**Project kick-off: 400 W AC servo motor**

Builders of handling machines and small robots ask us for a compact AC servo motor with a holding brake, an absolute encoder and a single cable. Many of their axes are vertical, so the load must stay up when the power fails.

**Performance**
- 1.27 N m continuously at 3000 rpm (400 W), 3.75 N m peak, 8000 rpm at most.
- Our existing converter feeds it: 225 V and 1.19 A at the rated point, 4.2 A peak.
- Rotor inertia with brake: 0.6 kg cm² at most.
- The brake holds 3.0 N m without power, and releases on 24 V, less 10 %.
- Position is absolute within one turn, without a battery, in at least a million steps.
- The shaft end takes 500 N sideways at its middle and 100 N along it, either way.

**Interfaces**
- 80 mm flange, IM B5. The machine has a 70 H7 bore, 8 mm deep, and four M6 threads on a 90 mm circle. The screws are driven from the motor's side.
- Plain shaft end 19 k6, reaching 40 mm from the flange face, with an M6 centre thread.
- M17 hybrid plug for power, brake and encoder. The fitter chooses on site whether the cable leaves forward, backward or to either side.

**Room and mass**
- 90 mm across the body, 170 mm behind the flange face, and 85 mm from the shaft axis on the connector's side. This holds for every cable direction, without the cable's plug.
- 3.5 kg at most.

**Environment**
- Oil mist and hosing down: IP65. Air up to 40 °C, no fan, bolted to a metal plate.
- Winding insulation to class F.

**Business**
- 20,000 motors a year.
- Factory cost aim: EUR 140, bought parts included.

Processes and suppliers are open. Please come back with a layout, the numbers behind it, and a plain list of what is missed or still has to be tested.

# The design

## What the shaft end and the load dictate

The side load acts 20 mm before the flange face. With bearing centres 9 and 111 mm behind it, the front bearing carries 500 × 131/102 = 642 N and the rear one 142 N. Bending peaks at the front bearing: 500 N × 29 mm on 20 mm diameter gives 18 MPa. The snap ring's groove sees 17 MPa, or 85 with a notch factor of 5, against roughly 200 MPa of fatigue strength in C45.

The front bearing has to pass over the 19 mm shaft end, so its bore is 20: a 6004. A 19 × 42 × 7 seal then shares its 42 mm housing bore. With a catalogue rating of about 9.4 kN, the radial load alone gives (9400/642)³ ≈ 3100 million turns, or 17,000 h at 3000 rpm.

The front bearing also takes the 100 N thrust and the rear washer's 89 N, between a shoulder and a circlip outside and a collar and a snap ring inside. That makes 0.56 × 642 + 1.8 × 189 ≈ 700 N of equivalent load, and about 13,000 h. The rear 6201 floats against a wave washer, so that the aluminium housing can grow more than the shaft.

## Where the length goes, and other main choices

| Question | Chosen | Alternative | Why it loses |
|---|---|---|---|
| Brake's place | between stator and rear bearing | behind the rear bearing | the bearing span shrinks by the brake's 39 mm to 63, front load rises to 730 N, and more dust reaches the encoder |
| Brake type | springs hold, coil releases | permanent magnet holds | its coil must cancel the magnet within a current window, over a wide temperature range |
| Stator | twelve separate teeth | one-piece ring | the slot mouth is 1.5 mm; a winding needle needs room that copper should fill |
| Rotor | 34 mm across | 40 mm | core inertia grows from 0.28 to about 0.54 kg cm²; with 0.24 for the rest it breaks the 0.6 limit |
| Housing | aluminium castings | grey iron | about 0.8 kg of castings becomes 2.1 kg, and the motor 4.3 kg |

## Getting 1.27 N m from a slim rotor

Twelve teeth face ten magnets over a 0.5 mm air gap, and the core is 30 mm long. Each tooth carries 140 turns of 0.425 wire. Wound in the open, the copper fills about two thirds of the coil's section (19.9 of 29 mm²).

Four coils in series link about 0.101 Wb. Torque in the air gap is 1.5 × 5 × 0.101 × 1.19 × √2 = 1.27 N m. Seal, bearings and iron loss take an estimated 0.12 N m of it, so the rated point needs about 1.30 A. Back-EMF alone is 194 V at 3000 rpm; with resistance and inductance the terminals need an estimated 240 V. Fewer turns would lower the voltage but raise the current, which is already over. More length would cure the current and cost mass and inertia. I keep the short core and report both. The converter's 225 V × 1.19 A × √3 is 464 VA. Of this, 1.39 N m at 3000 rpm takes 437 W, which leaves 27 W where the warm winding loses about 45. Weakening the field, as for 8000 rpm, holds the terminals at 225 V for an estimated 0.3 A at right angles to the rest: √(1.30² + 0.3²) = 1.33 A. So before release the converter must be cleared for 1.4 A continuously, or give way to one that is.

At 8000 rpm each 4.6 g magnet pulls outward with 49 N. The 0.3 mm glass-fibre sleeve sees about 79 N over 0.3 × 29.5 mm, or 9 MPa, besides its own weight.

## Heat out, water kept out

With an estimated 90 W of losses and no fan, the stator needs close contact with its housing. The seat is 0.07 mm smaller than the 72 mm stator. At 100 °C aluminium outgrows steel by about 0.056 mm, which leaves 0.014 mm of grip. An IT7 bore alone varies by 0.030 mm, so the fit's limits have to be worked out before release. Resin joins the end turns to the housing and covers the joints on the star board.

The flange screws lie inside the square outline, so each long corner becomes a channel for screw and key. O-rings close both housing joints and the connector's foot.

## Holding the load with the power off

Six springs of 44 N clamp a disc with two linings of 23 mm mean radius: 6 × 44 × 0.4 × 2 × 0.023 = 4.9 N m. If friction falls to 0.28, 3.4 N m remain. Three ground spacers set the 0.2 mm gap. At 21.6 V and 130 °C the coil pulls an estimated 535 N against 264 N of springs.

The disc floats on a square hub. The hub is keyed and bonded, because a press fit would stretch a sintered part.

## Leads through a closed motor

Loose phase leads would have to be threaded past the brake. Instead, a moulded duct stands on the star board and carries a socket through a flared window in the bearing wall. The brake's socket sits on its magnet body and passes a second window. Plugs are then fitted in the open encoder room, where the leads have loops for the swivel.

The bought M17 connector turns from −35 to 275°, which covers all four cable directions. The encoder is a bought unit with its own bearings, on a 1:10 cone and a spring coupling, so play in the motor's bearings doesn't reach its disc.

## Materials and processes at 20,000 a year

| Pieces | Material | Process | What it asks of the shape |
|---|---|---|---|
| Housings, cover | aluminium A380 | die-cast, turned, drilled, painted | draft, cored corners, 0.5 mm stock on fits |
| Shaft | steel C45 | turned, hardened under the seal, ground | a shoulder for the core, the hub and each bearing |
| Rotor and tooth sheets | electrical steel M400-50A | stamped, locked in the die | 0.5 mm sheet, small half-sheared pegs |
| Balance rings, disc carrier | aluminium 5052-H32 | blanked | flat |
| End caps, rings, duct, bobbin | PBT-GF30 V0 | moulded | draft, simple partings |
| Slot liners | PET | hot-formed film | open channel, folded after winding |
| Star board | FR4 | etched board | holes for posts and leads |
| Brake body, hub, spacers | sintered steel | pressed, sintered, ground | straight sides |
| Armature, counterplate | steel DC01 | blanked, ground | flat |

The cost aim settles the castings. A housing milled from solid would need every channel, boss and pad cut; the die forms them, and only fits, faces and holes are machined. Stamped, self-locking packs likewise save a stacking operation on 780 sheets a motor.

## Closing it without loading the balls

1. Wind the teeth, join them into a ring, solder on the board with its duct, drop the stator into the heated front housing and pot it.
2. Push the front bearing in from the flange side, on its outer ring. Its 42 mm can't pass the 35 mm stator bore, so it can't arrive on the rotor.
3. Build rotor, brake, rear bearing and rear housing into one rear end.
4. Stand a tubular anvil under the front bearing's inner ring, and draw the shaft into it by a rod in the M6 centre. The fitting force passes no ball, and the rod keeps the magnets off the bore.
5. Fit snap ring, housing screws, seal, connector, plugs, encoder and cover.

For service, the encoder and all plugs lie under the cover. Seal and front bearing come out at the flange, with the stator left alone.

## Check against the brief

| Target | Verdict |
|---|---|
| 1.27 N m at 225 V, 1.19 A | **missed**: about 1.30 A and 240 V, or 1.33 A at 225 V, estimated |
| 3.75 N m at 4.2 A | to be tested; the estimate barely reaches it (3.9 − 0.12 = 3.78). If it falls short, the core must grow or the converter give more |
| 8000 rpm | **missed for now**: the drive must be limited to 3000 rpm until field weakening and the unit that shorts the phases are tested with the converter |
| Inertia 0.6 kg cm² | met: about 0.52 (core 0.28, rest of shaft 0.11, brake 0.09, other 0.04) |
| Brake 3.0 N m | met: 3.3 at friction 0.28 and a worn 0.34 mm gap |
| Release at 21.6 V | to be tested |
| A million steps | met: 22 bits, 4.2 million, absolute within a turn without a battery |
| 500 N and 100 N | met: 85 of about 200 MPa at the shaft's groove, thrust held both ways |
| Flange, shaft end, M17 | met: four 6.6 mm holes on 90 mm, 19 k6 to 40 mm with M6, M17 x 1; the 70 h7 spigot is 6.5 mm high in the 8 mm bore |
| Cable directions | met: 0, 90, 180 and 270° lie within −35 to 275° |
| Room: 90, 170 and 85 mm | met: 80.1 mm across, 154 behind the flange with the connector pointing back, 73 from the axis |
| 3.5 kg | met: 3.0 kg |
| IP65 | to be tested; the seal's lip runs at 8 m/s at top speed |
| 40 °C, class F | to be tested; estimated 100 °C at the housing, 120 °C in the winding. Wire, liners and resin are class F or better; the PBT end caps and the FR4 star board still need proof for 155 °C |
| EUR 140 | not costed; castings, locked packs and moulded insulators serve it, but suppliers' quotes have to settle it |

Weak spots that stay open:
- The seal stands in the spigot and leaves 33.5 mm of the shaft end free. You have to confirm that your couplings and pulleys can do with that.
- The bearings need C3 clearance, of which only about 5 µm is estimated to remain when warm. The least has to be worked out from the limits of the fits.
- The brake is estimated to release only up to a gap of 0.34 mm, which limits its wear. The number of emergency stops this allows has to be worked out.

If the converter drops out at 8000 rpm, the motor generates 0.101 × 5 × 838 × √3 = 733 V peak between phases with its magnets at 100 °C, and about 9% more, 800 V, with magnets at 20 °C. That could burst the converter's capacitors. So a unit in the cabinet must short the three phases before the voltage reaches what they bear. That voltage has to come from the converter's data, and the converter must be tested with the unit before any run above 3000 rpm. Until then the drive must be limited to 3000 rpm, where even magnets at 20 °C make only 800 × 3/8 = 300 V. The converter's capacitors bear that anyway, as it needs at least 225 × √2 = 318 V inside to give 225 V. The model below doesn't yet include this unit, the 3000 rpm limit or a converter cleared for 1.4 A.

design.py (build123d, millimetres) builds the pieces and their assembly, and ends with product, the parts list, where each made piece names the folder of its shop programs. Its other words: bodies: what moves as one, the first standing still; joins: how the copies of a body hold; joints: a tree, each at 0 in the pose drawn; after: joints that move first; holds_by: the pair that keeps a setting, or hand, or load; flexible: thin and springy; stops: copies that meet at the end of a range; springs: their two ends; cables: drawn only; order: each copy with the way it comes from, and how far; show: about six seconds of the product at work; stands: false if it is held, hung or bolted down; mounted: what a wall, door or bench holds; part_of: the larger machine; in_place: wound, tied or threaded where it sits; yearly: how many are made in a year; spec: the ratings, loads, sizes and flows of such a product; drives: what moves each axis. Part 1 of 2:

FILE: design.py
"""AC servo motor, 80 mm flange, 400 W, with holding brake, absolute encoder and one swivelling connector."""

from functools import cache
from math import atan2, cos, degrees, hypot, radians, sin, tan

from build123d import *


# Pieces round the shaft have z along it, toward the back, and x toward the connector.
# Sizes named _Z are stations behind the flange face.

# ---- Body
HALF = 40                       # half the square; also the height of the shaft
SEAM_Z = 60                     # front housing to rear housing
COVER_Z = 130                   # rear housing to cover
BACK_Z = 140
DOME_R, DOME_TOP_R, DOME_H = 39, 38.3, 3
EDGE_R, END_R = 0.7, 0.5        # on the long edges of the castings, and on those across
SEAM_W, SEAM_DEPTH = 0.6, 0.3   # the fine rebate at each joint
DIE_STEP = 0.15                 # where the parts of a die meet
STOCK = 0.5                     # on cast faces that are machined
DRAFT_IN, DRAFT_OUT = 1.5, 1    # degrees
WALL = 2.5

# Outlines, from the middle of the plate side round to the connector side
PAD = [(22.3, HALF), (25.2, 38.5), (26, 28)]
LUG = [(26.5, HALF), (28.4, 38.5), (29, 29)]
CHANNEL = [(32, 25.7), (38.5, 25.2), (HALF, 22.3)]
RIDGE = [(16, HALF), (20, 38.5), (20.4, 34.4), (26.5, 30.3)]
LEDGE = [(28.9, 30.3), LUG[-1]]
CORNER = [(36.2, 30.3), (HALF, 27)]

# ---- Front housing; flange IM B5: spigot 70 h7, four M6 on a 90 circle
FLANGE_T, FLANGE_R, FLANGE_PARTING = 7, 53, 3
GATE_W, GATE_T, GATE_STUB = 46, 1.6, 0.1    # what is left of the gate, on the flange's edge
SPIGOT_D, SPIGOT_H = 70, 6.5
RELIEF_W, RELIEF_DEPTH = 2.5, 0.3
BOLT_CIRCLE, BOLT_HOLE = 90, 6.6
BOLT_ROOM, FLUTE_R, FLUTE_Z = 5.3, 10, (42, 50)     # the swell is hollowed to clear the head of an ISO 4762 M6, and runs out
NECK_R, BARREL_R = 39.4, 41     # in the corner channels, before and round the stator
SWELL_Z = (16, 29)
STEP_Z, STEP_ANGLE = 41.3, 40   # where the flat widens into the lugs
WEB_Z = (2, 6)                  # the end wall between its ribs
NOSE_POCKET_R = (25.5, 31.5)
HUB_R, HUB_END_Z, RIB_W, RIB_Z = 24.5, 17, 3, 12
SEAL_W = 7
SEAL_TRACK = (3.5, 6.1)         # DIN 3760: where the lip of such a seal may run, from its back
THROAT_D = 32                   # behind the bearing
REGISTER_D, REGISTER_L = 75, 5
SHRINK = 0.07                   # the stator's seat is so much smaller than the stator
HOUSING_SCREW = (25, 36)

# Slots that core the thick corners out from the joint faces: (one end, other end, width, depth), in each quarter
FLANGE_CORES = [((18.8, 35.3), (21, 34.7), 5.8, 32), ((35.3, 18.8), (34.7, 21), 5.8, 32)]
FRONT_SEAM_CORES = [((18.4, 36.4), (18.8, 36.3), 4.4, 21), ((36.3, 19), (35.7, 21), 4.4, 21)]
REAR_SEAM_CORES = [((35.8, 20.4), (35.6, 21), 5.4, 31)]
REAR_END_CORES = [((35.6, 18), (35.5, 18.5), 6, 33), ((15.6, 36), (16.4, 35.8), 4.8, 25), ((28.6, 26), (29.3, 25), 3.2, 13)]
COVER_CORES = [((36.3, 13), (34.3, 19.3), 3.6, 8), ((11.5, 36.5), (15.8, 35.4), 3.4, 8), ((28.6, 26), (29.3, 25), 3.2, 8)]

# ---- Rear housing and cover
LUG_L = 7.5
RAMP_Z, RAMP_ANGLE = 110.2, 30  # where the corner channel ends
SCAR_Z, SCAR_W, SCAR_X, SCAR_DEPTH = 61.5, 1.4, (9.5, 21), 0.2
SCAR_RIBS, SCAR_RIB_W = (10.7, 13, 14.2, 19), 0.3
LINE_END_Z = 125.6              # the fine line along the middle ends at the step across the corner bosses
COVER_SCREW = (35, 25.5)
CONNECTOR_Z = 118.6
SEAT_X, SEAT_Z, SEAT_W = 41.7, (107.5, 129.4), 42    # the connector's pad
PORT_D, PORT_L = 12, 9
ROOM_R = 35
WALL_Z = (105.5, 109)           # the bearing wall
PILOT_L = 2.5                   # for the brake
REAR_HUB_R, REAR_HUB_Z = 20, 120
REAR_THROAT_D = 22
BOSS_R = 4.2
WINDOW_PLAY, WINDOW_FLARE = 0.3, 8  # round the two sockets in the bearing wall; degrees
EARTH_R, EARTH_ANGLE, EARTH_Z, SPOT_FACE_D = 27, 270, 117, 10
COVER_REGISTER_D, COVER_REGISTER_L = 71, 4.5
CORD, GROOVE_W, GROOVE_DEPTH, GROOVE_LAND = 1.5, 2, 1.15, 1.4   # O-rings
PLAY = 0.04                     # off each spigot's diameter
LEAD_IN = 0.5
SWING = 54                      # clears the corners of the body

# ---- Shaft and bearings; shaft end 19 k6 x 40 with an M6 centre
SHAFT_D, SHAFT_L = 19, 40
FRONT_BEARING, FRONT_BEARING_Z = (20, 42, 12), 3        # 6004-2Z C3
REAR_BEARING, REAR_BEARING_Z = (12, 32, 10), 106        # 6201-2Z C3
SEAT_FIT = 0.01                 # k5 and m5 journals
CLIP_T, CLIP_GROOVE_D, CLIP_GROOVE_W = 1.2, 19, 1.3     # DIN 471
CIRCLIP_T, CIRCLIP_GROOVE_D, CIRCLIP_GROOVE_W = 1.75, 44.5, 1.85    # DIN 472
JOURNAL_Z, JOURNAL_LEAD_IN = -0.1, 0.3      # behind the seal's track; leaves the standard's 1.5 of land before the groove
WAVE_H, WAVE_T, WAVE_D = 2, 0.4, (24.2, 31.8)
COLLAR_D, CORE_SEAT_D, HUB_SHOULDER_D, HUB_SEAT_D, WAIST_D = 24, 20, 19.5, 17, 16
PRESS, GLUE_GAP = 0.03, 0.03    # on the core's knurled seat, and off the hub's ground one
TAIL_D, TAIL_TAPER, TAIL_Z = 10, 10, 129        # the encoder's cone, 1:10
KEY_W, KEY_L, KEY_DEPTH = 5, 10, 3      # DIN 6885 A

# ---- Stator and rotor: twelve teeth, ten poles
# 4 x 140 turns a phase link 0.101 Wb with magnets at 100 C: 1.28 N m in the air gap and 238 V at 1.19 A and 3000 rpm, 3.9 N m at 4.2 A
TEETH, POLES = 12, 10
PITCH = 360 / TEETH
CORE_STEEL, SHEET, SHEETS = "electrical steel M400-50A", 0.5, 60
STACK = SHEET * SHEETS
STACK_Z = 24.5
STACK_END = STACK_Z + STACK
STATOR_D, BORE_D = 72, 35
TOOTH_W, SHOE_W, SHOE_X, SHOE_SLOPE, YOKE_X = 6, 7.6, 19.1, 30, 30.5
TONGUE = 0.9
LOCK_D, LOCK_H, LOCK_GRIP = 1.6, 0.25, 0.02     # the half-sheared pegs by which the die locks each sheet into the last
TOOTH_LOCK_X, CORE_LOCK_R, CORE_LOCKS = (23, 28), 12.1, 5
PEG_R, PEG_D, PEG_L, RING_W, RING_T = 33.6, 1.6, 4, 2, 2
CAP_PEGS, CAP_PEG_D = [(31.5, 2), (31.5, -2)], 1.2
LINER_T, LINER_LAP = 0.25, 2.3  # the liner stands out of the stack, up to the end cap's saddle: 2.5 of creepage from wire to iron
FLAP_L, FLAP_GAP = (7, 10), 0.03        # its two flaps close over the coil and lap by 4
SADDLE_H, SADDLE_R = 3, 0.7
CAP_H, CAP_R = 8.5, 32.4
COIL_X, COIL_BUILD, WIRE_D = (19.5, 30), (1.37, 4.19), 0.425
TERMINALS = [(31.3, -2.8), (31.3, 2.8)]         # the coil's start and finish
TERMINAL_W, TERMINAL_L, TERMINAL_HOLE = 0.64, 7, 0.85       # square posts, whose corners bite into round holes
NOTCH_W, NOTCH_H = 2.2, 1.3     # for three turns of wire round a terminal
PILOT_X, PILOT_D, PILOT_H = 31.35, 1.3, 2.6     # finds the star board before the terminals do
BOARD_T = 1.6
STAR_BOARD_R, STAR_BOARD_Z = (19.5, 33.6), STACK_END + CAP_H
STAR_BOARD_TOP = STAR_BOARD_Z + BOARD_T
POTTING_COVER, POTTING_SKIN, POTTING_DRAFT = 1.6, 0.9, 0.3      # over the board, and in the slots' mouths
CORE_R, MAGNET_R, MAGNET_W, MAGNET_L, SLEEVE_T = 14, 16.7, 8.2, 29.5, 0.3
BALANCE_T = 1.5

# ---- Leads to the stator and the brake: each ends in a socket that reaches through the bearing wall
PHASE_ANGLE, BRAKE_ANGLE = 120, 240
LEAD_X, LEAD_PITCH, LEAD_D = 29, 3, 1.4
SOCKET_T, SOCKET_RIM, SOCKET_L, SOCKET_END_Z = 4, 2.1, 17, 118
PLUG_L, PLUG_REACH = 7.5, 7
CONTACT_W, CONTACT_PIN_D, CRIMP_DEPTH = 1.8, 0.9, 3      # a contact latches so far inside its housing
DUCT_W, DUCT_WALL, DUCT_END_Z = 13, 1.3, 110
DUCT_PEG_Y, DUCT_PEG_D = 2.4, 1.2
SOCKET_X = LEAD_X - SOCKET_T / 2
DUCT_X = SOCKET_X - DUCT_WALL

# ---- Brake
# It holds 6 springs x 44 N x 0.4 x 2 faces x 23 mm = 4.9 N m, and still 3.4 with a friction of 0.28.
# At 130 C and 21.6 V the coil pulls 535 N across the new gap against the springs' 264 N, and still lifts them when the gap has worn to 0.34.
BRAKE_D, BRAKE_L, BRAKE_BORE = 66, 26, 17
BRAKE_PLAY = 0.2
COIL_GROOVE_D, COIL_GROOVE_L = (34, 48), 20
BRAKE_R = 28.7                  # springs and screws
POSTS, POST_ANGLE = 3, 60
SPRINGS, SPRING_ANGLE = 6, 30
SPRING_D, SPRING_WIRE, SPRING_FREE, POCKET_D, POCKET_L = 5.4, 0.9, 18, 5.7, 13
AIR_GAP = 0.2                   # set to 0.02 by spacers that are ground to suit each armature and disc
ARMATURE_T, ARMATURE_BORE, PLATE_T, PLATE_BORE = 4.8, 18, 2.8, 36
GRIND = 0.1                     # stock on each ground face
DISC_D, CARRIER_T, LINING_D, LINING_T = 50, 2.5, 42, 1.25
SPACER_D, SPACER_BORE = 6.2, 3.2
SPACER_L = AIR_GAP + ARMATURE_T + CARRIER_T + 2 * LINING_T
HUB_SQUARE, HUB_D, HUB_L, HUB_Z, HUB_LEAD_IN = 24, 30, 11, 63, 0.7
HUB_PLAY = 0.2                  # across the square in the disc: about a degree of backlash
BOBBIN_L, BOBBIN_WALL, BRAKE_COIL_D = 19.5, 0.8, 47.2
BRAKE_Z = WALL_Z[0] - BRAKE_L
PLATE_Z = BRAKE_Z - SPACER_L - PLATE_T

# ---- Encoder: a bought unit with its own bearings, on the shaft's cone and a spring coupling
ENCODER_D, ENCODER_L, ENCODER_Z, COUPLING_T = 38, 18, 121, 0.3
ENCODER_SHAFT_D, ENCODER_SHAFT_Z, ENCODER_WEB_Z = 14, 117.5, (129.5, 132.5)
ENCODER_R, ENCODER_ANGLE = 25, 90       # its three screws
SIGNAL_ANGLE, SIGNAL_X, SIGNAL_Z, SIGNAL_PLUG = 300, (14, 21.5), 135, (11, 3.5)

# ---- Connector, M17 x 1 hybrid; its z stands on the pad and its x lies along the shaft
FOOT_W, FOOT_H, FOOT_T, FOOT_SCREW = 21.6, 9.3, 1.8, 9
ELBOW_D, ELBOW_BASE_D, ELBOW_H, BARREL_L = 21.5, 21.6, 20.5, 17.8
NOSE_D, NOSE_L, NOSE_THREAD_D = 15.8, 17.5, 17
NOSE_FLAT_W = 5                 # between the lines that guide the plug's quick lock
PASSAGE_D = 13.6
SWIVEL = (-35, 275)
INSERT_X = (-27, -15)
POWER_PINS = [(3.6, -1.2), (1.4, -3.7), (-1.4, -3.7), (-3.6, -1.2)]     # U, V, W, earth
SIGNAL_PINS = [(u, v) for u in (2.7, 0.9, -0.9, -2.7) for v in (1.5, 3.3)]

# ---- Labels
LABEL_T = 0.1
PLATE_LABEL, PLATE_LABEL_Z = (40, 28), 26.2
WARNING_LABEL, WARNING_LABEL_Z = (29.5, 26.5), 112.5

# Holes for screws: clearance, and for tapped ones (thread depth, drilled depth)
CLEAR = {2: 2.2, 3: 3.4, 4: 4.5}
THREAD_PITCH = {2: 0.4, 3: 0.5, 4: 0.7, 6: 1}
HOUSING_TAP, COVER_TAP, ENCODER_TAP, EARTH_TAP, FOOT_TAP = (10, 12), (11.5, 13.5), (7, 8.5), (8, 9.5), (5, 5.8)
PLATE_TAP, BRAKE_TAP = (8.5, 10), (10, 12)
CENTRE_TAP, TAIL_TAP = (16, 20), (10, 12)
SUNK_D, SUNK_H = 6.72, 1.86     # the head of an ISO 10642 M3
CENTRE_MOUTH, TAIL_MOUTH = (8, 6.93), (5, 4.33)     # 60 degree centres: diameter, depth of the cone's tip

LEAD_HOLE = (1.25, 1.55, 10)    # cored ahead of an M4 tap drill: radius at floor and mouth, depth

BASE, TOP = (Align.CENTER, Align.CENTER, Align.MIN), (Align.CENTER, Align.CENTER, Align.MAX)


def polar(r, angle):
    return r * cos(radians(angle)), r * sin(radians(angle))


def circle_of(r, count, start):
    return [polar(r, start + k * 360 / count) for k in range(count)]


def corners(x, y):
    return [(x, y), (-x, y), (-x, -y), (x, -y)]


def lean(depth, angle):
    return depth * tan(radians(angle))


def outline(quarter, inset=0, z=0):
    """A section of the body with rounded edges, from a quarter of it."""
    half = quarter + [(x, -y) for x, y in reversed(quarter)]
    with BuildSketch(Plane.XY.offset(z)) as section:
        Polygon(*reversed(half + [(-x, y) for x, y in reversed(half)]), align=None)
        if inset:
            offset(amount=-inset, kind=Kind.INTERSECTION)
        fillet(section.vertices(), EDGE_R)
    return section.sketch


def profile(points, rounds=None):
    """A half section (radius, z) to revolve; rounds: {index of a point: radius}."""
    with BuildSketch(Plane.XZ) as section:
        Polygon(*points, align=None)
        for index, radius in (rounds or {}).items():
            fillet(section.vertices().sort_by_distance(points[index])[0], radius)
    return section.sketch


def ring(inner, outer, z0, z1, edge=0):
    """The half section of a ring between two diameters, with chamfered edges."""
    with BuildSketch(Plane.XZ) as section:
        with Locations((inner / 2, z0)):
            Rectangle((outer - inner) / 2, z1 - z0, align=Align.MIN)
        if edge:
            chamfer(section.vertices().filter_by(lambda v: v.X > 0), edge)
    return section.sketch


def tapped(d, depths):
    """A blind tapped hole from z = 0 downward, with the drill's run-on and point."""
    thread, drilled = depths
    core = (d - THREAD_PITCH[d]) / 2
    with BuildPart() as hole:
        revolve(profile([(0, 0), (d / 2, 0), (d / 2, -thread), (core, -thread), (core, -drilled), (0, -drilled - lean(core, 20))]), Axis.Z)
    return hole.part


def cores(slots, z, way):
    """Tapered slots, in all four quarters, that run from the face at z along way (1 or -1)."""
    with BuildPart() as steel:
        for a, b, width, depth in slots:
            with BuildSketch(Plane.XY.offset(z)):
                for sx, sy in corners(1, 1):
                    start, end = Vector(sx * a[0], sy * a[1]), Vector(sx * b[0], sy * b[1])
                    SlotCenterPoint((start + end) / 2, end, width)
            extrude(amount=way * depth, taper=0.8 if depth > 20 else 2)
    return steel.part


def ramp_edges(part):
    """The edges of the faces that slope toward the front, but for those on the front end."""
    front = part.bounding_box().min.Z + 0.1
    return [edge for face in part.faces() if -0.95 < face.normal_at().Z < -0.1 for edge in face.edges() if edge.center().Z > front]


def spigot_contour(d, length):
    """(radius, z) of a sealing spigot that stands on z = 0 and points to -z, from its end to the joint face."""
    r = (d - PLAY) / 2
    return [(r - 4.5, -length), (r - LEAD_IN, -length), (r, -length + LEAD_IN), (r, 0), (SWING, 0)]


def spigot_groove(d, length):
    """The O-ring's groove in such a spigot: floor diameter, and z of its two flanks."""
    return d - PLAY - 2 * GROOVE_DEPTH, GROOVE_LAND - length, GROOVE_LAND + GROOVE_W - length


def beyond(contour, z):
    """The half section of all that lies between a turned contour and the plane at z."""
    return profile([*contour, (contour[-1][0], z), (contour[0][0], z)])


# ======== Castings

FRONT_BEARING_END = FRONT_BEARING_Z + FRONT_BEARING[2]
REAR_BEARING_END = REAR_BEARING_Z + REAR_BEARING[2]
CIRCLIP_Z = FRONT_BEARING_Z - CIRCLIP_T
SEAL_Z = -SPIGOT_H              # pressed in until the driver meets the spigot's face
BOLTS = circle_of(BOLT_CIRCLE / 2, 4, 45)
BRAKE_HOLES = circle_of(BRAKE_R, POSTS, POST_ANGLE)
ENCODER_HOLES = circle_of(ENCODER_R, 3, ENCODER_ANGLE)
EARTH_HOLE = polar(EARTH_R, EARTH_ANGLE)


@cache
def front_room():
    """The hollow for the stator, round the bearing's hub and its ribs."""
    mouth, step = STATOR_D / 2 - 0.25, SEAM_Z - REGISTER_L
    floor = mouth - lean(step - WEB_Z[1], 1.3)
    with BuildPart() as room:
        revolve(profile([(0, HUB_END_Z), (HUB_R, HUB_END_Z), (HUB_R + 0.5, WEB_Z[1]), (floor, WEB_Z[1]), (mouth, step), (REGISTER_D / 2 - 0.7, step),
                         (REGISTER_D / 2 - 0.3, SEAM_Z + STOCK), (0, SEAM_Z + STOCK)], {1: 1, 2: 1.5, 3: 1.5, 5: 0.5}), Axis.Z)
        with BuildSketch(Plane.XY.offset(RIB_Z)):
            with PolarLocations(HUB_R + 6, 4, 45):
                Rectangle(14, RIB_W)
        extrude(amount=WEB_Z[1] - RIB_Z - 1, taper=-3, mode=Mode.SUBTRACT)
    return room.part


@cache
def front_casting():
    """The front housing as it leaves the die; z = 0 is the flange face."""
    end = SEAM_Z - SEAM_W
    with BuildPart() as flange:
        with BuildSketch(Plane.XY.offset(-STOCK)) as plate:
            Rectangle(2 * HALF, 2 * HALF)
            Circle(FLANGE_R, mode=Mode.INTERSECT)
            fillet(plate.vertices(), 1.5)
            offset(amount=-DIE_STEP)
        extrude(amount=FLANGE_PARTING + STOCK)
        chamfer(flange.edges().group_by(Axis.Z)[0], 2 * STOCK)
        with BuildSketch(Plane.XY.offset(FLANGE_PARTING)):
            add(plate.sketch_local)
            offset(amount=DIE_STEP)
        extrude(amount=FLANGE_T + 2 * STOCK - FLANGE_PARTING + 1)
        with Locations((0, HALF + GATE_STUB, FLANGE_PARTING)):
            Box(GATE_W, 1, GATE_T, align=(Align.CENTER, Align.MAX, Align.MAX))
        revolve(profile([(0, FLANGE_T + 1.2), (2 * HALF, FLANGE_T - 1.2), (2 * HALF, 2 * FLANGE_T), (0, 2 * FLANGE_T)]), Axis.Z, mode=Mode.SUBTRACT)
        fillet([edge for edge in flange.edges() if edge.bounding_box().min.Z > FLANGE_T - 1 and edge.center().X ** 2 + edge.center().Y ** 2 > NECK_R ** 2], END_R)
    with BuildPart() as barrel:
        with BuildSketch(Plane.XZ):
            with BuildLine():
                Polyline((BARREL_R, SWELL_Z[1]), (BARREL_R, end), (0, end), (0, WEB_Z[1]), (NECK_R, WEB_Z[1]), (NECK_R, SWELL_Z[0]))
                TangentArc((BARREL_R, SWELL_Z[1]), (NECK_R, SWELL_Z[0]), tangent=(0, -1))
            make_face()
        revolve(axis=Axis.Z)
        Box(2 * HALF - 2, 2 * HALF - 2, end, align=BASE, mode=Mode.INTERSECT)
        centre = BOLT_CIRCLE / 2 - BOLT_ROOM + FLUTE_R
        with Locations((0, 0, FLUTE_Z[0])), PolarLocations(centre, 4, 45):
            Cylinder(FLUTE_R, FLUTE_Z[0], align=TOP, mode=Mode.SUBTRACT)
            Cone(FLUTE_R, centre - BARREL_R - 0.1, FLUTE_Z[1] - FLUTE_Z[0], align=BASE, mode=Mode.SUBTRACT)
    with BuildPart() as lugs:
        extrude(outline(LUG + [(LUG[-1][0], 20)], z=SWELL_Z[1]), end - SWELL_Z[1])
        across, along = polar(1, STEP_ANGLE)
        for side in (1, -1):
            split(bisect_by=Plane((side * PAD[0][0], HALF, STEP_Z), z_dir=(side * across, lean(1, 3), -along)), keep=Keep.BOTTOM)
        split(bisect_by=Plane.XZ, keep=Keep.BOTTOM)
        fillet([edge for edge in ramp_edges(lugs.part) if edge.center().Y > 1], END_R)
        mirror(about=Plane.XZ)
    with BuildPart() as pockets:
        nose, (inner, outer) = -SPIGOT_H - STOCK, NOSE_POCKET_R
        revolve(profile([(inner - 0.5, nose), (outer + 0.5, nose), (outer, WEB_Z[0]), (inner, WEB_Z[0])], {2: 1.5, 3: 1.5}), Axis.Z)
        with BuildSketch(Plane.XY.offset(nose + 2)):
            with PolarLocations((inner + outer) / 2, 4, 45):
                Rectangle(14, RIB_W)
        extrude(amount=WEB_Z[0] - nose, taper=-3, mode=Mode.SUBTRACT)
        bore, shoulder = FRONT_BEARING[1] / 2 - 0.25, FRONT_BEARING_END - STOCK
        revolve(profile([(0, nose), (bore, nose), (bore - lean(shoulder - nose, DRAFT_IN), shoulder), (THROAT_D / 2 - 0.3, shoulder), (THROAT_D / 2 - STOCK, HUB_END_Z),
                         (0, HUB_END_Z)], {2: 0.8}), Axis.Z)
    with BuildPart() as casting:
        add(flange.part)
        add(barrel.part)
        pads = PAD + [(y, x) for x, y in reversed(PAD)]
        extrude(outline(pads, z=FLANGE_PARTING), end - FLANGE_PARTING)
        add(lugs.part)
        extrude(outline(LUG + CHANNEL, SEAM_DEPTH, end), SEAM_W + STOCK)
        revolve(profile([(0, 0), (SPIGOT_D / 2 + 0.6, 0), (SPIGOT_D / 2 + 0.3, nose), (0, nose)]), Axis.Z)
        add(front_room(), mode=Mode.SUBTRACT)
        add(pockets.part, mode=Mode.SUBTRACT)
        add(cores(FLANGE_CORES, -STOCK, 1), mode=Mode.SUBTRACT)
        add(cores(FRONT_SEAM_CORES, SEAM_Z + STOCK, -1), mode=Mode.SUBTRACT)
        with Locations(*[(x, y, SEAM_Z + STOCK) for x, y in corners(*HOUSING_SCREW)]):
            Cone(*LEAD_HOLE, align=TOP, mode=Mode.SUBTRACT)
    return casting.part


def front_contours():
    """The turned faces, (radius, z), each as the tool follows it."""
    spigot, bearing, stator, register = SPIGOT_D / 2, FRONT_BEARING[1] / 2, (STATOR_D - SHRINK) / 2, REGISTER_D / 2
    step, throat = SEAM_Z - REGISTER_L - STOCK, THROAT_D / 2
    return {
        "flange": [(throat, -SPIGOT_H), (spigot - LEAD_IN, -SPIGOT_H), (spigot, -SPIGOT_H + LEAD_IN), (spigot, 0), (SWING, 0)],
        "joint": [(stator, SEAM_Z), (SWING, SEAM_Z)],
        "bearing": [(bearing + LEAD_IN, -SPIGOT_H), (bearing, -SPIGOT_H + LEAD_IN), (bearing, FRONT_BEARING_END), (throat, FRONT_BEARING_END),
                    (throat, HUB_END_Z + 1), (throat - 1.5, HUB_END_Z + 1)],
        "stator": [(register + LEAD_IN, SEAM_Z), (register, SEAM_Z - LEAD_IN), (register, step), (stator + LEAD_IN, step), (stator, step - LEAD_IN),
                   (stator, STACK_Z + 1.5), (stator + 0.2, STACK_Z + 0.7), (stator + 0.2, STACK_Z), (stator - 2, STACK_Z)],
    }


def bored(contour):
    """The half section of all that lies inside a bored contour, up to 1 beyond its mouth."""
    (r, z), inward = contour[0], contour[-1][1] - contour[0][1]
    mouth = z - inward / abs(inward)
    return profile([(r, mouth), *contour, (0, contour[-1][1]), (0, mouth)])


def make_front_housing():
    turned = front_contours()
    with BuildPart() as housing:
        add(front_casting())
        revolve(beyond(turned["flange"], -SPIGOT_H - 1), Axis.Z, mode=Mode.SUBTRACT)
        revolve(ring(SPIGOT_D - 2 * RELIEF_DEPTH, SPIGOT_D + 1, -RELIEF_W, 0), Axis.Z, mode=Mode.SUBTRACT)
        revolve(beyond(turned["joint"], SEAM_Z + 1), Axis.Z, mode=Mode.SUBTRACT)
        for seat in ("bearing", "stator"):
            revolve(bored(turned[seat]), Axis.Z, mode=Mode.SUBTRACT)
        revolve(ring(THROAT_D, CIRCLIP_GROOVE_D, CIRCLIP_Z, CIRCLIP_Z + CIRCLIP_GROOVE_W), Axis.Z, mode=Mode.SUBTRACT)
        with BuildSketch():
            with Locations(*BOLTS):
                Circle(BOLT_HOLE / 2)
        extrude(amount=FLANGE_T + 1, mode=Mode.SUBTRACT)
        with Locations(*[(x, y, SEAM_Z) for x, y in corners(*HOUSING_SCREW)]):
            add(tapped(4, HOUSING_TAP), mode=Mode.SUBTRACT)
    return housing.part


def rear(z):
    """A station in the rear housing, whose z = 0 is its joint face."""
    return z - SEAM_Z


def socket_width(poles):
    return (poles - 1) * LEAD_PITCH + 2 * SOCKET_RIM


@cache
def rear_casting():
    """The rear housing as it leaves the die."""
    end, top = rear(COVER_Z) - SEAM_W, rear(COVER_Z) + STOCK
    nose, front, back = -REGISTER_L - STOCK, rear(WALL_Z[0]) - STOCK, rear(WALL_Z[1])
    hub_top = rear(REAR_HUB_Z)
    with BuildPart() as bosses:
        extrude(outline(RIDGE + CORNER, z=rear(RAMP_Z) - 5), end - rear(RAMP_Z) + 5)
        for sx, sy in corners(1, 1):
            slope = lean(cos(radians(45)), RAMP_ANGLE)
            split(bisect_by=Plane((sx * CHANNEL[0][0], sy * CHANNEL[0][1], rear(RAMP_Z)), z_dir=(-sx * slope, -sy * slope, 1)), keep=Keep.TOP)
        fillet(ramp_edges(bosses.part), END_R)
        with Locations(*[(x, y, rear(LINE_END_Z)) for x, y in corners(RIDGE[-1][0] + HALF / 2, CORNER[0][1] + 0.5 - DIE_STEP)]):
            Box(HALF, 1, end, align=BASE, mode=Mode.SUBTRACT)
    with BuildPart() as lugs:
        extrude(outline(LUG + CHANNEL, z=-STOCK), LUG_L + STOCK)
        fillet(lugs.edges().group_by(Axis.Z)[-1], END_R)
    with BuildPart() as brake_room:
        ledge, bore = front - PILOT_L, REAR_BEARING[1] / 2 - 0.3
        seat_end = rear(REAR_BEARING_END) + WAVE_H - STOCK
        revolve(profile([(0, nose), (ROOM_R, nose), (ROOM_R - lean(ledge - nose, DRAFT_IN), ledge), (BRAKE_D / 2 - 0.3, ledge), (BRAKE_D / 2 - 0.6, front), (bore, front),
                         (bore - 0.5, seat_end), (REAR_THROAT_D / 2 - 0.3, seat_end), (REAR_THROAT_D / 2 - STOCK, hub_top), (0, hub_top)], {2: 0.3, 4: 0.8, 6: 0.8}), Axis.Z)
        # flared windows, which lead the two sockets through the wall
        with BuildSketch(Plane.XY.offset(back)):
            for angle, width in ((PHASE_ANGLE, DUCT_W), (BRAKE_ANGLE, socket_width(2))):
                with PolarLocations(LEAD_X - DUCT_WALL / 2, 1, angle):
                    RectangleRounded(SOCKET_T + DUCT_WALL + 2 * WINDOW_PLAY, width + 2 * WINDOW_PLAY, 0.8)
        extrude(amount=ledge - back, taper=-WINDOW_FLARE)
    with BuildPart() as encoder_room:
        revolve(profile([(0, top), (ROOM_R + 0.2, top), (ROOM_R + 0.2 - lean(top - back, 2), back), (REAR_HUB_R + 0.6, back), (REAR_HUB_R, hub_top), (0, hub_top)],
                        {2: 1, 3: 1, 4: 0.5}), Axis.Z)
        for r, count, angle, height in ((ENCODER_R, 3, ENCODER_ANGLE, rear(ENCODER_Z) + STOCK), (EARTH_R, 1, EARTH_ANGLE, rear(EARTH_Z) + STOCK)):
            with Locations((0, 0, back - 1)), PolarLocations(r, count, angle):
                Cone(BOSS_R + lean(height - back, 2.5), BOSS_R, height - back + 1, align=BASE, mode=Mode.SUBTRACT)
        with BuildSketch(Plane.XY.offset(hub_top - 1)):
            with PolarLocations(ENCODER_R, 3, ENCODER_ANGLE):
                Rectangle(2 * BOSS_R, 2 * BOSS_R - 1.5, align=(Align.MAX, Align.CENTER))
        extrude(amount=back - hub_top, taper=-2.5, mode=Mode.SUBTRACT)
    with BuildPart() as casting:
        extrude(outline(RIDGE + LEDGE + CHANNEL), rear(RAMP_Z) + 10)
        add(lugs.part)
        add(bosses.part)
        extrude(outline(RIDGE + CORNER, SEAM_DEPTH, end), top - end)
        revolve(profile([(0, 0), (REGISTER_D / 2 + 0.6, 0), (REGISTER_D / 2 + 0.3, nose), (0, nose)]), Axis.Z)
        with BuildSketch(Plane.YZ.offset(HALF - 0.5)):
            with Locations((0, rear(sum(SEAT_Z) / 2))):
                RectangleRounded(SEAT_W, SEAT_Z[1] - SEAT_Z[0], 2)
        extrude(amount=SEAT_X + STOCK - HALF + 0.5, taper=5)
        # two shallow ribbed scars and the fine line along the middle
        for side in (1, -1):
            with BuildSketch(Plane.XY.offset(rear(SCAR_Z) + SCAR_W)):
                with Locations((0, side * (HALF + 0.1))):
                    Rectangle(0.3, 0.3, rotation=45)
            extrude(amount=LINE_END_Z - SCAR_Z - SCAR_W, mode=Mode.SUBTRACT)
            with BuildSketch(Plane((0, side * HALF, rear(SCAR_Z)), x_dir=(1, 0, 0), z_dir=(0, -side, 0))):
                with Locations((sum(SCAR_X) / 2, 0), (-sum(SCAR_X) / 2, 0)):
                    SlotOverall(SCAR_X[1] - SCAR_X[0], SCAR_W)
            extrude(amount=SCAR_DEPTH, taper=50, mode=Mode.SUBTRACT)
            with Locations(*[(way * x, side * (HALF - SCAR_DEPTH), rear(SCAR_Z)) for x in SCAR_RIBS for way in (1, -1)]):
                Box(SCAR_RIB_W, 2 * SCAR_DEPTH, SCAR_W)
        add(brake_room.part, mode=Mode.SUBTRACT)
        add(encoder_room.part, mode=Mode.SUBTRACT)
        add(cores(REAR_SEAM_CORES, -STOCK, 1), mode=Mode.SUBTRACT)
        add(cores(REAR_END_CORES, top, -1), mode=Mode.SUBTRACT)
        with Locations(*[(x, y, top) for x, y in corners(*COVER_SCREW)]):
            Cone(*LEAD_HOLE, align=TOP, mode=Mode.SUBTRACT)
    return casting.part


def rear_contours():
    """The turned faces, (radius, z), each as the tool follows it."""
    pilot, bearing, throat, register = BRAKE_D / 2, REAR_BEARING[1] / 2, REAR_THROAT_D / 2, COVER_REGISTER_D / 2
    wall, seat_end, top, hub_top = rear(WALL_Z[0]), rear(REAR_BEARING_END) + WAVE_H, rear(COVER_Z), rear(REAR_HUB_Z)
    ledge, step = wall - STOCK - PILOT_L, top - COVER_REGISTER_L - STOCK
    return {
        "joint": [(ROOM_R - 1, top), (SWING, top)],
        "spigot": spigot_contour(REGISTER_D, REGISTER_L),
        "bearing": [(pilot + 0.5, ledge - 0.1), (pilot, ledge + 0.4), (pilot, wall), (bearing + LEAD_IN, wall), (bearing, wall + LEAD_IN), (bearing, seat_end),
                    (throat, seat_end), (throat, hub_top + 1), (throat - 1.5, hub_top + 1)],
        "register": [(register + LEAD_IN, top), (register, top - LEAD_IN), (register, step), (register - 1.5, step)],
        "encoder": [(ENCODER_R + 5.5, rear(ENCODER_Z)), (ENCODER_R - 5.5, rear(ENCODER_Z))],
    }


def make_rear_housing():
    turned, wall, top = rear_contours(), rear(WALL_Z[0]), rear(COVER_Z)
    groove, *flanks = spigot_groove(REGISTER_D, REGISTER_L)
    with BuildPart() as housing:
        add(rear_casting())
        revolve(beyond(turned["spigot"], -REGISTER_L - 1), Axis.Z, mode=Mode.SUBTRACT)
        revolve(ring(groove, REGISTER_D, *flanks), Axis.Z, mode=Mode.SUBTRACT)
        for face in ("joint", "encoder"):
            revolve(beyond(turned[face], top + 1), Axis.Z, mode=Mode.SUBTRACT)
        for seat in ("bearing", "register"):
            revolve(bored(turned[seat]), Axis.Z, mode=Mode.SUBTRACT)
        with BuildSketch():
            with Locations(*corners(*HOUSING_SCREW)):
                Circle(CLEAR[4] / 2)
        extrude(amount=LUG_L, mode=Mode.SUBTRACT)
        with BuildSketch(Plane.XY.offset(wall)):
            with Locations(*BRAKE_HOLES):
                Circle(CLEAR[4] / 2)
        extrude(amount=WALL_Z[1] - WALL_Z[0], mode=Mode.SUBTRACT)
        with Locations(*[(x, y, top) for x, y in corners(*COVER_SCREW)]):
            add(tapped(4, COVER_TAP), mode=Mode.SUBTRACT)
        with Locations(*[(x, y, rear(ENCODER_Z)) for x, y in ENCODER_HOLES]):
            add(tapped(3, ENCODER_TAP), mode=Mode.SUBTRACT)
        with Locations((*EARTH_HOLE, rear(EARTH_Z))):
            Cylinder(SPOT_FACE_D / 2, 1, align=BASE, mode=Mode.SUBTRACT)
            add(tapped(4, EARTH_TAP), mode=Mode.SUBTRACT)
        # the connector's seat, port and screw holes
        seat = Plane.YZ.shift_origin((0, 0, rear(CONNECTOR_Z))).offset(SEAT_X)
        with Locations(seat):
            Box(2 * SEAT_W, 2 * FOOT_W, 1, align=BASE, mode=Mode.SUBTRACT)
            Hole(PORT_D / 2, PORT_L)
            with Locations(*corners(FOOT_SCREW, FOOT_SCREW)):
                add(tapped(2, FOOT_TAP), mode=Mode.SUBTRACT)
    return housing.part


@cache
def cover_casting():
    """The cover as it leaves the die; z = 0 is its joint face."""
    depth, nose, inside = BACK_Z - COVER_Z, -COVER_REGISTER_L - STOCK, COVER_REGISTER_D / 2 - WALL
    with BuildPart() as casting:
        extrude(outline(RIDGE + CORNER, z=-STOCK), STOCK)
        loft([outline(RIDGE + CORNER).face(), outline(RIDGE + CORNER, lean(depth, DRAFT_OUT), depth).face()], ruled=True)
        fillet(casting.edges().group_by(Axis.Z)[-1], END_R)
        revolve(profile([(0, depth), (DOME_R, depth), (DOME_TOP_R, depth + DOME_H), (0, depth + DOME_H)], {2: 0.8}), Axis.Z)
        revolve(profile([(0, 0), (COVER_REGISTER_D / 2 + 0.6, 0), (COVER_REGISTER_D / 2 + 0.3, nose), (0, nose)]), Axis.Z)
        floor = depth + DOME_H - WALL
        revolve(profile([(0, nose), (inside, nose), (inside - lean(floor - nose, 2.5), floor), (0, floor)], {2: 2}), Axis.Z, mode=Mode.SUBTRACT)
        with BuildSketch(Plane.XY.offset(depth)):
            with Locations(*corners(*COVER_SCREW)):
                Circle(CLEAR[4] / 2 - 0.2)
        extrude(amount=-depth - STOCK, taper=2.5, mode=Mode.SUBTRACT)
        add(cores(COVER_CORES, -STOCK, 1), mode=Mode.SUBTRACT)
    return casting.part


def make_cover():
    groove, *flanks = spigot_groove(COVER_REGISTER_D, COVER_REGISTER_L)
    with BuildPart() as cover:
        add(cover_casting())
        revolve(beyond(spigot_contour(COVER_REGISTER_D, COVER_REGISTER_L), -COVER_REGISTER_L - 1), Axis.Z, mode=Mode.SUBTRACT)
        revolve(ring(groove, COVER_REGISTER_D, *flanks), Axis.Z, mode=Mode.SUBTRACT)
        with Locations(*corners(*COVER_SCREW)):
            Hole(CLEAR[4] / 2)
    return cover.part


def make_label(size, corner):
    with BuildPart() as label:
        with BuildSketch():
            RectangleRounded(*size, corner)
        extrude(amount=LABEL_T)
    return label.part


def make_rating_label():
    return make_label(PLATE_LABEL, 1.5)


def make_warning_label():
    return make_label(WARNING_LABEL, 0.5)


# ======== Rotor

CORE_SEAT_Z = (STACK_Z - BALANCE_T, STACK_END + LOCK_H + BALANCE_T)
KEY_Z = HUB_Z + HUB_L / 2
CONE_Z = REAR_BEARING_END + 0.5

# The shaft's steps: diameter, and the station at which each ends; the cone follows
SHAFT_STEPS = [(SHAFT_D + SEAT_FIT, JOURNAL_Z), (FRONT_BEARING[0] + SEAT_FIT, FRONT_BEARING_END), (COLLAR_D, CORE_SEAT_Z[0]), (CORE_SEAT_D + PRESS, CORE_SEAT_Z[1] + 1),
               (HUB_SHOULDER_D, HUB_Z), (HUB_SEAT_D - GLUE_GAP, HUB_Z + HUB_L + 0.5), (WAIST_D, REAR_BEARING_Z), (REAR_BEARING[0] + SEAT_FIT, CONE_Z)]


def cone_at(z):
    """The radius of the shaft's cone at a station."""
    return (TAIL_D - (z - CONE_Z) / TAIL_TAPER) / 2


def shaft_contour():
    """(radius, z) from the drive end to the tail. A small step is a lead-in cone on the larger diameter; a shoulder has a chamfer."""
    points = [(SHAFT_D / 2 - 0.7, -SHAFT_L), (SHAFT_STEPS[0][0] / 2, 0.7 - SHAFT_L)]
    for (d, z), after in zip(SHAFT_STEPS, [d for d, _ in SHAFT_STEPS[1:]] + [TAIL_D]):
        small, large, way = min(d, after) / 2, max(d, after) / 2, 1 if after > d else -1
        cone = JOURNAL_LEAD_IN if z == JOURNAL_Z else 0.8
        step = [(small, z), (large, z + way * cone)] if large - small < 0.8 else [(small, z), (large - 0.3, z), (large, z + way * 0.3)]
        points += step[::way]
    return [*points, (cone_at(TAIL_Z - 0.3), TAIL_Z - 0.3), (cone_at(TAIL_Z) - 0.3, TAIL_Z)]


def make_shaft():
    with BuildPart() as shaft:
        revolve(profile([(0, -SHAFT_L), *shaft_contour(), (0, TAIL_Z)]), Axis.Z)
        revolve(ring(CLIP_GROOVE_D, COLLAR_D, FRONT_BEARING_Z - CLIP_GROOVE_W, FRONT_BEARING_Z), Axis.Z, mode=Mode.SUBTRACT)
        with BuildSketch(Plane.YZ.offset(HUB_SEAT_D / 2 - KEY_DEPTH)):
            with Locations((0, KEY_Z)):
                SlotOverall(KEY_L, KEY_W, rotation=90)
        extrude(amount=KEY_DEPTH + 0.5, mode=Mode.SUBTRACT)
        with Locations(Plane((0, 0, -SHAFT_L), z_dir=(0, 0, -1))):
            add(tapped(6, CENTRE_TAP), mode=Mode.SUBTRACT)
            Cone(0, CENTRE_MOUTH[0] / 2, CENTRE_MOUTH[1], align=TOP, mode=Mode.SUBTRACT)
        with Locations((0, 0, TAIL_Z)):
            add(tapped(4, TAIL_TAP), mode=Mode.SUBTRACT)
            Cone(0, TAIL_MOUTH[0] / 2, TAIL_MOUTH[1], align=TOP, mode=Mode.SUBTRACT)
    return shaft.part


def rotor_outline():
    """Ten flats for the magnets, with a rib between each two."""
    flat = [(CORE_R + 0.6, -MAGNET_W / 2 - 0.1), (CORE_R, -MAGNET_W / 2 - 0.1), (CORE_R, MAGNET_W / 2 + 0.1), (CORE_R + 0.6, MAGNET_W / 2 + 0.1)]
    return [tuple(Vector(p).rotate(Axis.Z, k * 360 / POLES))[:2] for k in range(POLES) for p in flat]


CORE_LOCK_PLACES = circle_of(CORE_LOCK_R, CORE_LOCKS, 0)
TOOTH_LOCK_PLACES = [(x, 0) for x in TOOTH_LOCK_X]


def make_lamination(face, locks):
    """A sheet with interlocks: a peg above and a pit below."""
    with BuildPart() as lamination:
        extrude(face, SHEET)
        with Locations(*locks):
            Cylinder(LOCK_D / 2, LOCK_H, align=BASE, mode=Mode.SUBTRACT)
            with Locations((0, 0, SHEET)):
                Cylinder((LOCK_D + LOCK_GRIP) / 2, LOCK_H, align=BASE)
    return lamination.part


def rotor_face():
    with BuildSketch() as sheet:
        Polygon(*rotor_outline(), align=None)
        Circle(CORE_SEAT_D / 2, mode=Mode.SUBTRACT)
    return sheet.sketch


def make_rotor_lamination():
    return make_lamination(rotor_face(), CORE_LOCK_PLACES)


def make_balance_ring():
    with BuildPart() as disc:
        revolve(ring(CORE_SEAT_D, 2 * MAGNET_R, 0, BALANCE_T), Axis.Z)
    return disc.part


def make_magnet():
    with BuildPart() as magnet:
        with BuildSketch():
            with Locations((CORE_R, 0)):
                Rectangle(MAGNET_R, MAGNET_W, align=(Align.MIN, Align.CENTER))
            Circle(MAGNET_R, mode=Mode.INTERSECT)
        extrude(amount=MAGNET_L)
    return magnet.part


def make_sleeve():
    with BuildPart() as sleeve:
        revolve(ring(2 * MAGNET_R, 2 * (MAGNET_R + SLEEVE_T), 0, CORE_SEAT_Z[1] - CORE_SEAT_Z[0]), Axis.Z)
    return sleeve.part


# ======== Stator; a tooth lies along x

def tooth_outline():
    """Corners (x, y, radius) of a tooth's lamination, from the shoe's tip to the yoke's back, with a groove on one side and a tongue on the other."""
    inner, outer, half = YOKE_X / cos(radians(PITCH / 2)), STATOR_D / 2, PITCH / 2
    tip = ((BORE_D / 2) ** 2 - (SHOE_W / 2) ** 2) ** 0.5
    sides = []
    for side in (1, -1):
        vee = Vector((inner + outer) / 2, -TONGUE).rotate(Axis.Z, side * half)
        sides.append([(tip, side * SHOE_W / 2, 0), (SHOE_X - lean((SHOE_W - TOOTH_W) / 2, SHOE_SLOPE), side * SHOE_W / 2, 0),
                      (SHOE_X, side * TOOTH_W / 2, 0.3), (YOKE_X, side * TOOTH_W / 2, 0.3),
                      (*polar(inner, side * half), 0), (*polar(inner + 0.6, side * half), 0), (vee.X, vee.Y, 0), (*polar(outer - 0.6, side * half), 0), (*polar(outer, side * half), 0)])
    return sides


def tooth_face():
    upper, lower = tooth_outline()
    with BuildSketch() as sheet:
        with BuildLine():
            Polyline(*[p[:2] for p in upper])
            ThreePointArc(upper[-1][:2], (STATOR_D / 2, 0), lower[-1][:2])
            Polyline(*[p[:2] for p in lower])
            ThreePointArc(upper[0][:2], (BORE_D / 2, 0), lower[0][:2])
        make_face()
        for x, y, radius in upper + lower:
            if radius:
                fillet(sheet.vertices().sort_by_distance((x, y))[0], radius)
        with Locations((PEG_R, 0)):
            Circle(PEG_D / 2, mode=Mode.SUBTRACT)
        with Locations(*CAP_PEGS):
            Circle(CAP_PEG_D / 2, mode=Mode.SUBTRACT)
    return sheet.sketch


def make_tooth_lamination():
    return make_lamination(tooth_face(), TOOTH_LOCK_PLACES)


NOTCH_Z = CAP_H - NOTCH_H
TERMINAL_Z = CAP_H + BOARD_T + 0.6 - TERMINAL_L


@cache
def make_end_cap():
    """Carries the coil's end turns between two flanges, and in the outer one its terminals; z = 0 lies on the stack, and the foot stands between the liners."""
    inner, outer, width = SHOE_X + LINER_T, YOKE_X - LINER_T, TOOTH_W + 2 * LINER_T
    with BuildPart() as cap:
        with BuildSketch():
            with Locations((YOKE_X + 0.1, 0)):
                Rectangle(YOKE_X - SHOE_X + 0.6, TOOTH_W - 0.1, align=(Align.MAX, Align.CENTER))
                Rectangle(CAP_R - YOKE_X, 10, align=(Align.MIN, Align.CENTER))
            Circle(CAP_R - 0.05, mode=Mode.INTERSECT)
        extrude(amount=LINER_LAP)
        with BuildSketch(Plane.YZ.offset(inner - 0.5)) as saddle:
            with Locations((0, SADDLE_H)):
                Rectangle(width, 2 * SADDLE_H, align=(Align.CENTER, Align.MAX))
            fillet(saddle.vertices().group_by(Axis.Y)[-1], SADDLE_R)
            with Locations((0, LINER_LAP)):
                Rectangle(2 * width, 2 * SADDLE_H, align=(Align.CENTER, Align.MAX), mode=Mode.SUBTRACT)
        extrude(amount=outer - inner + 1)
        with BuildSketch(Plane.XY.offset(LINER_LAP)):
            with Locations((inner, 0)):
                Rectangle(1.3, SHOE_W + 0.6, align=(Align.MAX, Align.CENTER))
        extrude(amount=3, taper=DRAFT_OUT)
        with BuildSketch(Plane.XY.offset(LINER_LAP)):
            with Locations((outer, 0)):
                Rectangle(CAP_R - outer, 14, align=(Align.MIN, Align.CENTER))
            Circle(CAP_R, mode=Mode.INTERSECT)
        extrude(amount=CAP_H - LINER_LAP, taper=0.6)
        with Locations(*TERMINALS):
            with Locations((0, 0, NOTCH_Z)):
                Box(3, NOTCH_W, NOTCH_H, align=BASE, mode=Mode.SUBTRACT)
            with Locations((0, 0, TERMINAL_Z)):
                Cylinder(TERMINAL_HOLE / 2, TERMINAL_L, align=BASE, mode=Mode.SUBTRACT)
        with Locations((PILOT_X, 0, CAP_H)):
            Cone(PILOT_D / 2 + 0.1, PILOT_D / 2 - 0.1, PILOT_H, align=BASE)
        with Locations(*CAP_PEGS):
            Cone(CAP_PEG_D / 2 - 0.1, CAP_PEG_D / 2 - 0.03, 1.5, align=TOP)
        with Locations(*TOOTH_LOCK_PLACES):
            Cone(LOCK_D / 2 + 0.9, LOCK_D / 2 + 0.8, LINER_LAP - 0.6, align=BASE, mode=Mode.SUBTRACT)
    return cap.part

def make_terminal_pin():
    with BuildPart() as pin:
        Box(TERMINAL_W, TERMINAL_W, TERMINAL_L, align=BASE)
        chamfer(pin.edges().filter_by(Axis.Z, reverse=True), 0.2)
    return pin.part


def liner_side(t):
    """The corners of the liner's section at t from its outside: short flap, shoe, flank, yoke, long flap."""
    flank, along = TOOTH_W / 2 + t, Vector(polar(1, PITCH / 2))
    root = Vector(SHOE_X + lean(t, 45 - SHOE_SLOPE / 2), flank)

    def fold(start, direction, gap):
        """Where a leg comes within gap of the slot's middle."""
        return start + direction * ((start.cross(along).Z - gap) / along.cross(direction).Z)

    shoe = fold(root, Vector(polar(1, 90 + SHOE_SLOPE)), 2 * FLAP_GAP + LINER_T + t)
    yoke = fold(Vector(YOKE_X - t, flank), Vector(0, 1), FLAP_GAP + t)
    short, long = (length - t / tan(radians(angle / 2)) for length, angle in zip(FLAP_L, (90 + PITCH / 2 - SHOE_SLOPE, 90 - PITCH / 2)))
    return [tuple(p)[:2] for p in (shoe + along * short, shoe, root, Vector(YOKE_X - t, flank), yoke, yoke - along * long)]


def liner_between(outside, inside):
    with BuildPart() as liner:
        with BuildSketch() as section:
            Polygon(*outside, *reversed(inside), align=None)
            for side, radius in ((outside, 2 * LINER_T), (inside, LINER_T)):
                fillet([section.vertices().sort_by_distance(corner)[0] for corner in side[1:-1]], radius)
        extrude(amount=STACK / 2 + LINER_LAP, both=True)
    return liner.part


def make_slot_liner():
    """Wraps one side of a coil, against the iron and the next phase. Its flaps stand open for winding and are folded after."""
    return liner_between(liner_side(0), liner_side(LINER_T))


@cache
def make_coil():
    """140 turns of 0.425 wire, 1.6 ohms; the winder wraps start and finish round their terminals."""
    width, length = TOOTH_W + 2 * LINER_T, STACK + 2 * SADDLE_H
    with BuildPart() as coil:
        for x, build in zip(COIL_X, COIL_BUILD):
            with BuildSketch(Plane.YZ.offset(x)):
                RectangleRounded(width + 2 * build, length + 2 * build, SADDLE_R + build)
        loft(ruled=True)
        with BuildSketch(Plane.YZ.offset(COIL_X[0])):
            RectangleRounded(width, length, SADDLE_R)
        extrude(amount=COIL_X[1] - COIL_X[0], mode=Mode.SUBTRACT)
        with Locations(*[(x, y, STACK / 2 + NOTCH_Z) for x, y in TERMINALS]):
            reach = TERMINALS[0][0] - COIL_X[1] + WIRE_D
            Cylinder(TERMINAL_HOLE / 2 + WIRE_D, NOTCH_H - 0.1, align=BASE)
            Box(reach, WIRE_D, WIRE_D, align=(Align.MAX, Align.CENTER, Align.MIN))
            with Locations((-reach, 0, WIRE_D)):
                Box(WIRE_D, WIRE_D, 3 * WIRE_D, align=(Align.CENTER, Align.CENTER, Align.MAX))
            Box(TERMINAL_W, TERMINAL_W, NOTCH_H, align=BASE, mode=Mode.SUBTRACT)
    return coil.part


def make_retaining_ring():
    with BuildPart() as hoop:
        inner, outer = PEG_R - RING_W / 2, PEG_R + RING_W / 2
        revolve(profile([(inner, 0), (outer, 0), (outer - 0.05, RING_T), (inner + 0.05, RING_T)]), Axis.Z)
        with PolarLocations(PEG_R, TEETH, PITCH / 2):
            Cone(PEG_D / 2 - 0.12, PEG_D / 2 - 0.03, PEG_L, align=TOP)
    return hoop.part


def lead_places(count):
    """The places of the leads in a socket that lies across x."""
    return [(LEAD_X, ((count - 1) / 2 - k) * LEAD_PITCH) for k in range(count)]


DUCT_PEGS = [(DUCT_X + DUCT_WALL / 2, side * DUCT_PEG_Y) for side in (1, -1)]
EYE_D, TERMINAL_EYE_D, PILOT_HOLE_D, DUCT_HOLE_D = 1.1, 1.1, 1.6, 1.3


def make_star_board():
    """The phase leads leave it along z, on the x side."""
    with BuildPart() as board:
        with BuildSketch():
            Circle(STAR_BOARD_R[1])
            Circle(STAR_BOARD_R[0], mode=Mode.SUBTRACT)
            with PolarLocations(0, TEETH, PITCH / 2):
                with Locations(*TERMINALS):
                    Circle(TERMINAL_EYE_D / 2, mode=Mode.SUBTRACT)
                with Locations((PILOT_X, 0)):
                    Circle(PILOT_HOLE_D / 2, mode=Mode.SUBTRACT)
            with Locations(*lead_places(3)):
                Circle(EYE_D / 2, mode=Mode.SUBTRACT)
            with Locations(*DUCT_PEGS):
                Circle(DUCT_HOLE_D / 2, mode=Mode.SUBTRACT)
        extrude(amount=BOARD_T)
    return board.part


SOCKET_Z = SOCKET_END_Z - SOCKET_L
DUCT_PLANE = Plane((DUCT_X + DUCT_WALL / 2, 0, STAR_BOARD_TOP), x_dir=(0, 0, 1), z_dir=(1, 0, 0))


@cache
def make_phase_duct():
    """Stands on the star board, keeps the three leads from the brake's disc and carries their socket; x runs along the shaft, z outward from the middle of its back."""
    length, floor, bed = DUCT_END_Z - STAR_BOARD_TOP, DUCT_WALL / 2, SOCKET_Z - STAR_BOARD_TOP
    with BuildPart() as duct:
        with BuildSketch():
            Rectangle(length, DUCT_W, align=(Align.MIN, Align.CENTER))
        extrude(amount=floor + SOCKET_T, taper=0.6)
        extrude(duct.faces().sort_by(Axis.Z)[0], floor)
        with BuildSketch(Plane.XY.offset(floor)):
            with Locations((bed, 0)):
                Rectangle(length, socket_width(3) + 0.1, align=(Align.MIN, Align.CENTER))
                with Locations(*[(0, y) for _, y in lead_places(3)]):
                    Rectangle(length, LEAD_D + 0.6, align=(Align.MAX, Align.CENTER))
                    Rectangle(2, LEAD_D + 0.6)
        extrude(amount=SOCKET_T, taper=-0.6, mode=Mode.SUBTRACT)
        # the foot slopes back from the solder joints
        with BuildSketch(Plane.XZ):
            Polygon((-1, floor), (0, floor), (2 * SOCKET_T, floor + SOCKET_T + 1), (-1, floor + SOCKET_T + 1), align=None)
        extrude(amount=DUCT_W, both=True, mode=Mode.SUBTRACT)
        with BuildSketch(Plane.YZ):
            with Locations(*[(y, 0) for _, y in DUCT_PEGS]):
                Circle(DUCT_PEG_D / 2)
        extrude(amount=-BOARD_T)
    return duct.part


def make_socket(count):
    """A keyed wire connector of 3.0 pitch, with its latch's ramp toward the shaft; z = 0 is where the leads go in."""
    with BuildPart() as socket:
        with Locations((LEAD_X, 0)):
            Box(SOCKET_T, socket_width(count), SOCKET_L, align=BASE)
        chamfer(socket.edges().group_by(Axis.Z)[-1], 0.3)
        with Locations((SOCKET_X, 0, SOCKET_L - 3.5)):
            Box(DUCT_WALL, 1.4, 1.5, align=(Align.MAX, Align.CENTER, Align.MIN))
        with Locations(*lead_places(count)):
            Hole(LEAD_D / 2 + 0.05)
            with Locations((0, 0, SOCKET_L)):
                Box(CONTACT_W, CONTACT_W, SOCKET_L - CRIMP_DEPTH, align=TOP, mode=Mode.SUBTRACT)
                Box(2.6, 2.6, PLUG_REACH, align=TOP, mode=Mode.SUBTRACT)
    return socket.part


def make_plug(count):
    """z = 0 lies on the socket's mouth."""
    with BuildPart() as plug:
        with Locations((LEAD_X, 0)):
            Box(SOCKET_T, socket_width(count) - 0.6, PLUG_L, align=BASE)
            with Locations((-3, 0, 2)):
                Box(2, 3.4, 1.5, align=BASE)
            with Locations((-4, 0, -4.5)):
                Box(1.2, 3.4, 10, align=BASE)
        with Locations(*lead_places(count)):
            Box(2.5, 2.5, PLUG_REACH, align=TOP)
            Hole(LEAD_D / 2 + 0.05)
            with Locations((0, 0, PLUG_L - CRIMP_DEPTH)):
                Box(CONTACT_W, CONTACT_W, 2 * PLUG_L, align=TOP, mode=Mode.SUBTRACT)
    return plug.part


def make_crimp_pin():
    """z = 0 lies at the socket's mouth."""
    with BuildPart() as pin:
        with Locations((0, 0, -PLUG_REACH)):
            Box(CONTACT_W, CONTACT_W, SOCKET_L - PLUG_REACH - CRIMP_DEPTH, align=TOP)
            Cylinder(CONTACT_PIN_D / 2, 5, align=BASE)
        chamfer(pin.edges().sort_by(Axis.Z)[-1], 0.2)
    return pin.part


def make_crimp_terminal():
    with BuildPart() as terminal:
        with Locations((0, 0, 0.5 - PLUG_REACH)):
            Box(CONTACT_W, CONTACT_W, PLUG_REACH - 0.5 + PLUG_L - CRIMP_DEPTH, align=BASE)
            Cylinder(CONTACT_PIN_D / 2, 5, align=BASE, mode=Mode.SUBTRACT)
    return terminal.part


def make_potting():
    """Poured under vacuum into the housing, flange down, between a mandrel in the bore and a collar in the register; z = 0 is the flange face.
    It joins the end turns to the housing, closes the slots and covers the star board with all its joints. What soaks into the slots isn't drawn"""
    bore, skin, inner, outer = BORE_D / 2, BORE_D / 2 + POTTING_SKIN, PEG_R - RING_W / 2, PEG_R + RING_W / 2
    front, back, top = STACK_Z - LINER_LAP, STACK_END + LINER_LAP, STAR_BOARD_TOP + POTTING_COVER
    with BuildPart() as resin:
        revolve(profile([(bore, 0), (STATOR_D / 2, 0), (STATOR_D / 2, STACK_Z - RING_T), (inner, STACK_Z - RING_T), (inner, front), (bore, front)]), Axis.Z)
        add(front_room(), mode=Mode.INTERSECT)
        revolve(profile([(bore, front), (skin, front), (skin, back), (inner, back), (inner, STACK_END + RING_T), (outer, STACK_END + RING_T),
                         (outer - POTTING_DRAFT, top), (bore + POTTING_DRAFT, top), (bore, back)]), Axis.Z)
        with Locations((0, 0, STACK_Z)), PolarLocations(0, TEETH, PITCH / 2):
            with Locations((SHOE_X, 0)):
                Box(4, SHOE_W, STACK, align=BASE, mode=Mode.SUBTRACT)
            with Locations(Rotation(180, 0, 0), (0, 0, STACK)):
                add(make_end_cap(), mode=Mode.SUBTRACT)
            with Locations((0, 0, STACK / 2)):
                add(make_coil(), mode=Mode.SUBTRACT)
            with Locations(*[(x, y, STACK + TERMINAL_Z) for x, y in TERMINALS]):
                Box(TERMINAL_W, TERMINAL_W, TERMINAL_L, align=BASE, mode=Mode.SUBTRACT)
        revolve(ring(*(2 * r for r in STAR_BOARD_R), STAR_BOARD_Z, STAR_BOARD_TOP), Axis.Z, mode=Mode.SUBTRACT)
        with PolarLocations(0, 1, PHASE_ANGLE):
            with Locations(DUCT_PLANE):
                add(make_phase_duct(), mode=Mode.SUBTRACT)
            with Locations(*[(x, y, STAR_BOARD_TOP) for x, y in lead_places(3)]):
                Cylinder(LEAD_D / 2, POTTING_COVER, align=BASE, mode=Mode.SUBTRACT)
        add(resin.solids().sort_by(SortBy.VOLUME)[-1], mode=Mode.REPLACE)
    return resin.part


# ======== Brake

def notch(angle, floor, width, radius):
    with BuildSketch() as way_out:
        with PolarLocations(floor, 1, angle):
            RectangleRounded(BRAKE_D / 2, width, radius, align=(Align.MIN, Align.CENTER))
    return way_out.sketch


def duct_notch():
    """Through which the phase duct passes the brake."""
    return notch(PHASE_ANGLE, DUCT_X - WINDOW_PLAY, DUCT_W + 2, 1.2)


SPRING_POCKETS = circle_of(BRAKE_R, SPRINGS, SPRING_ANGLE)
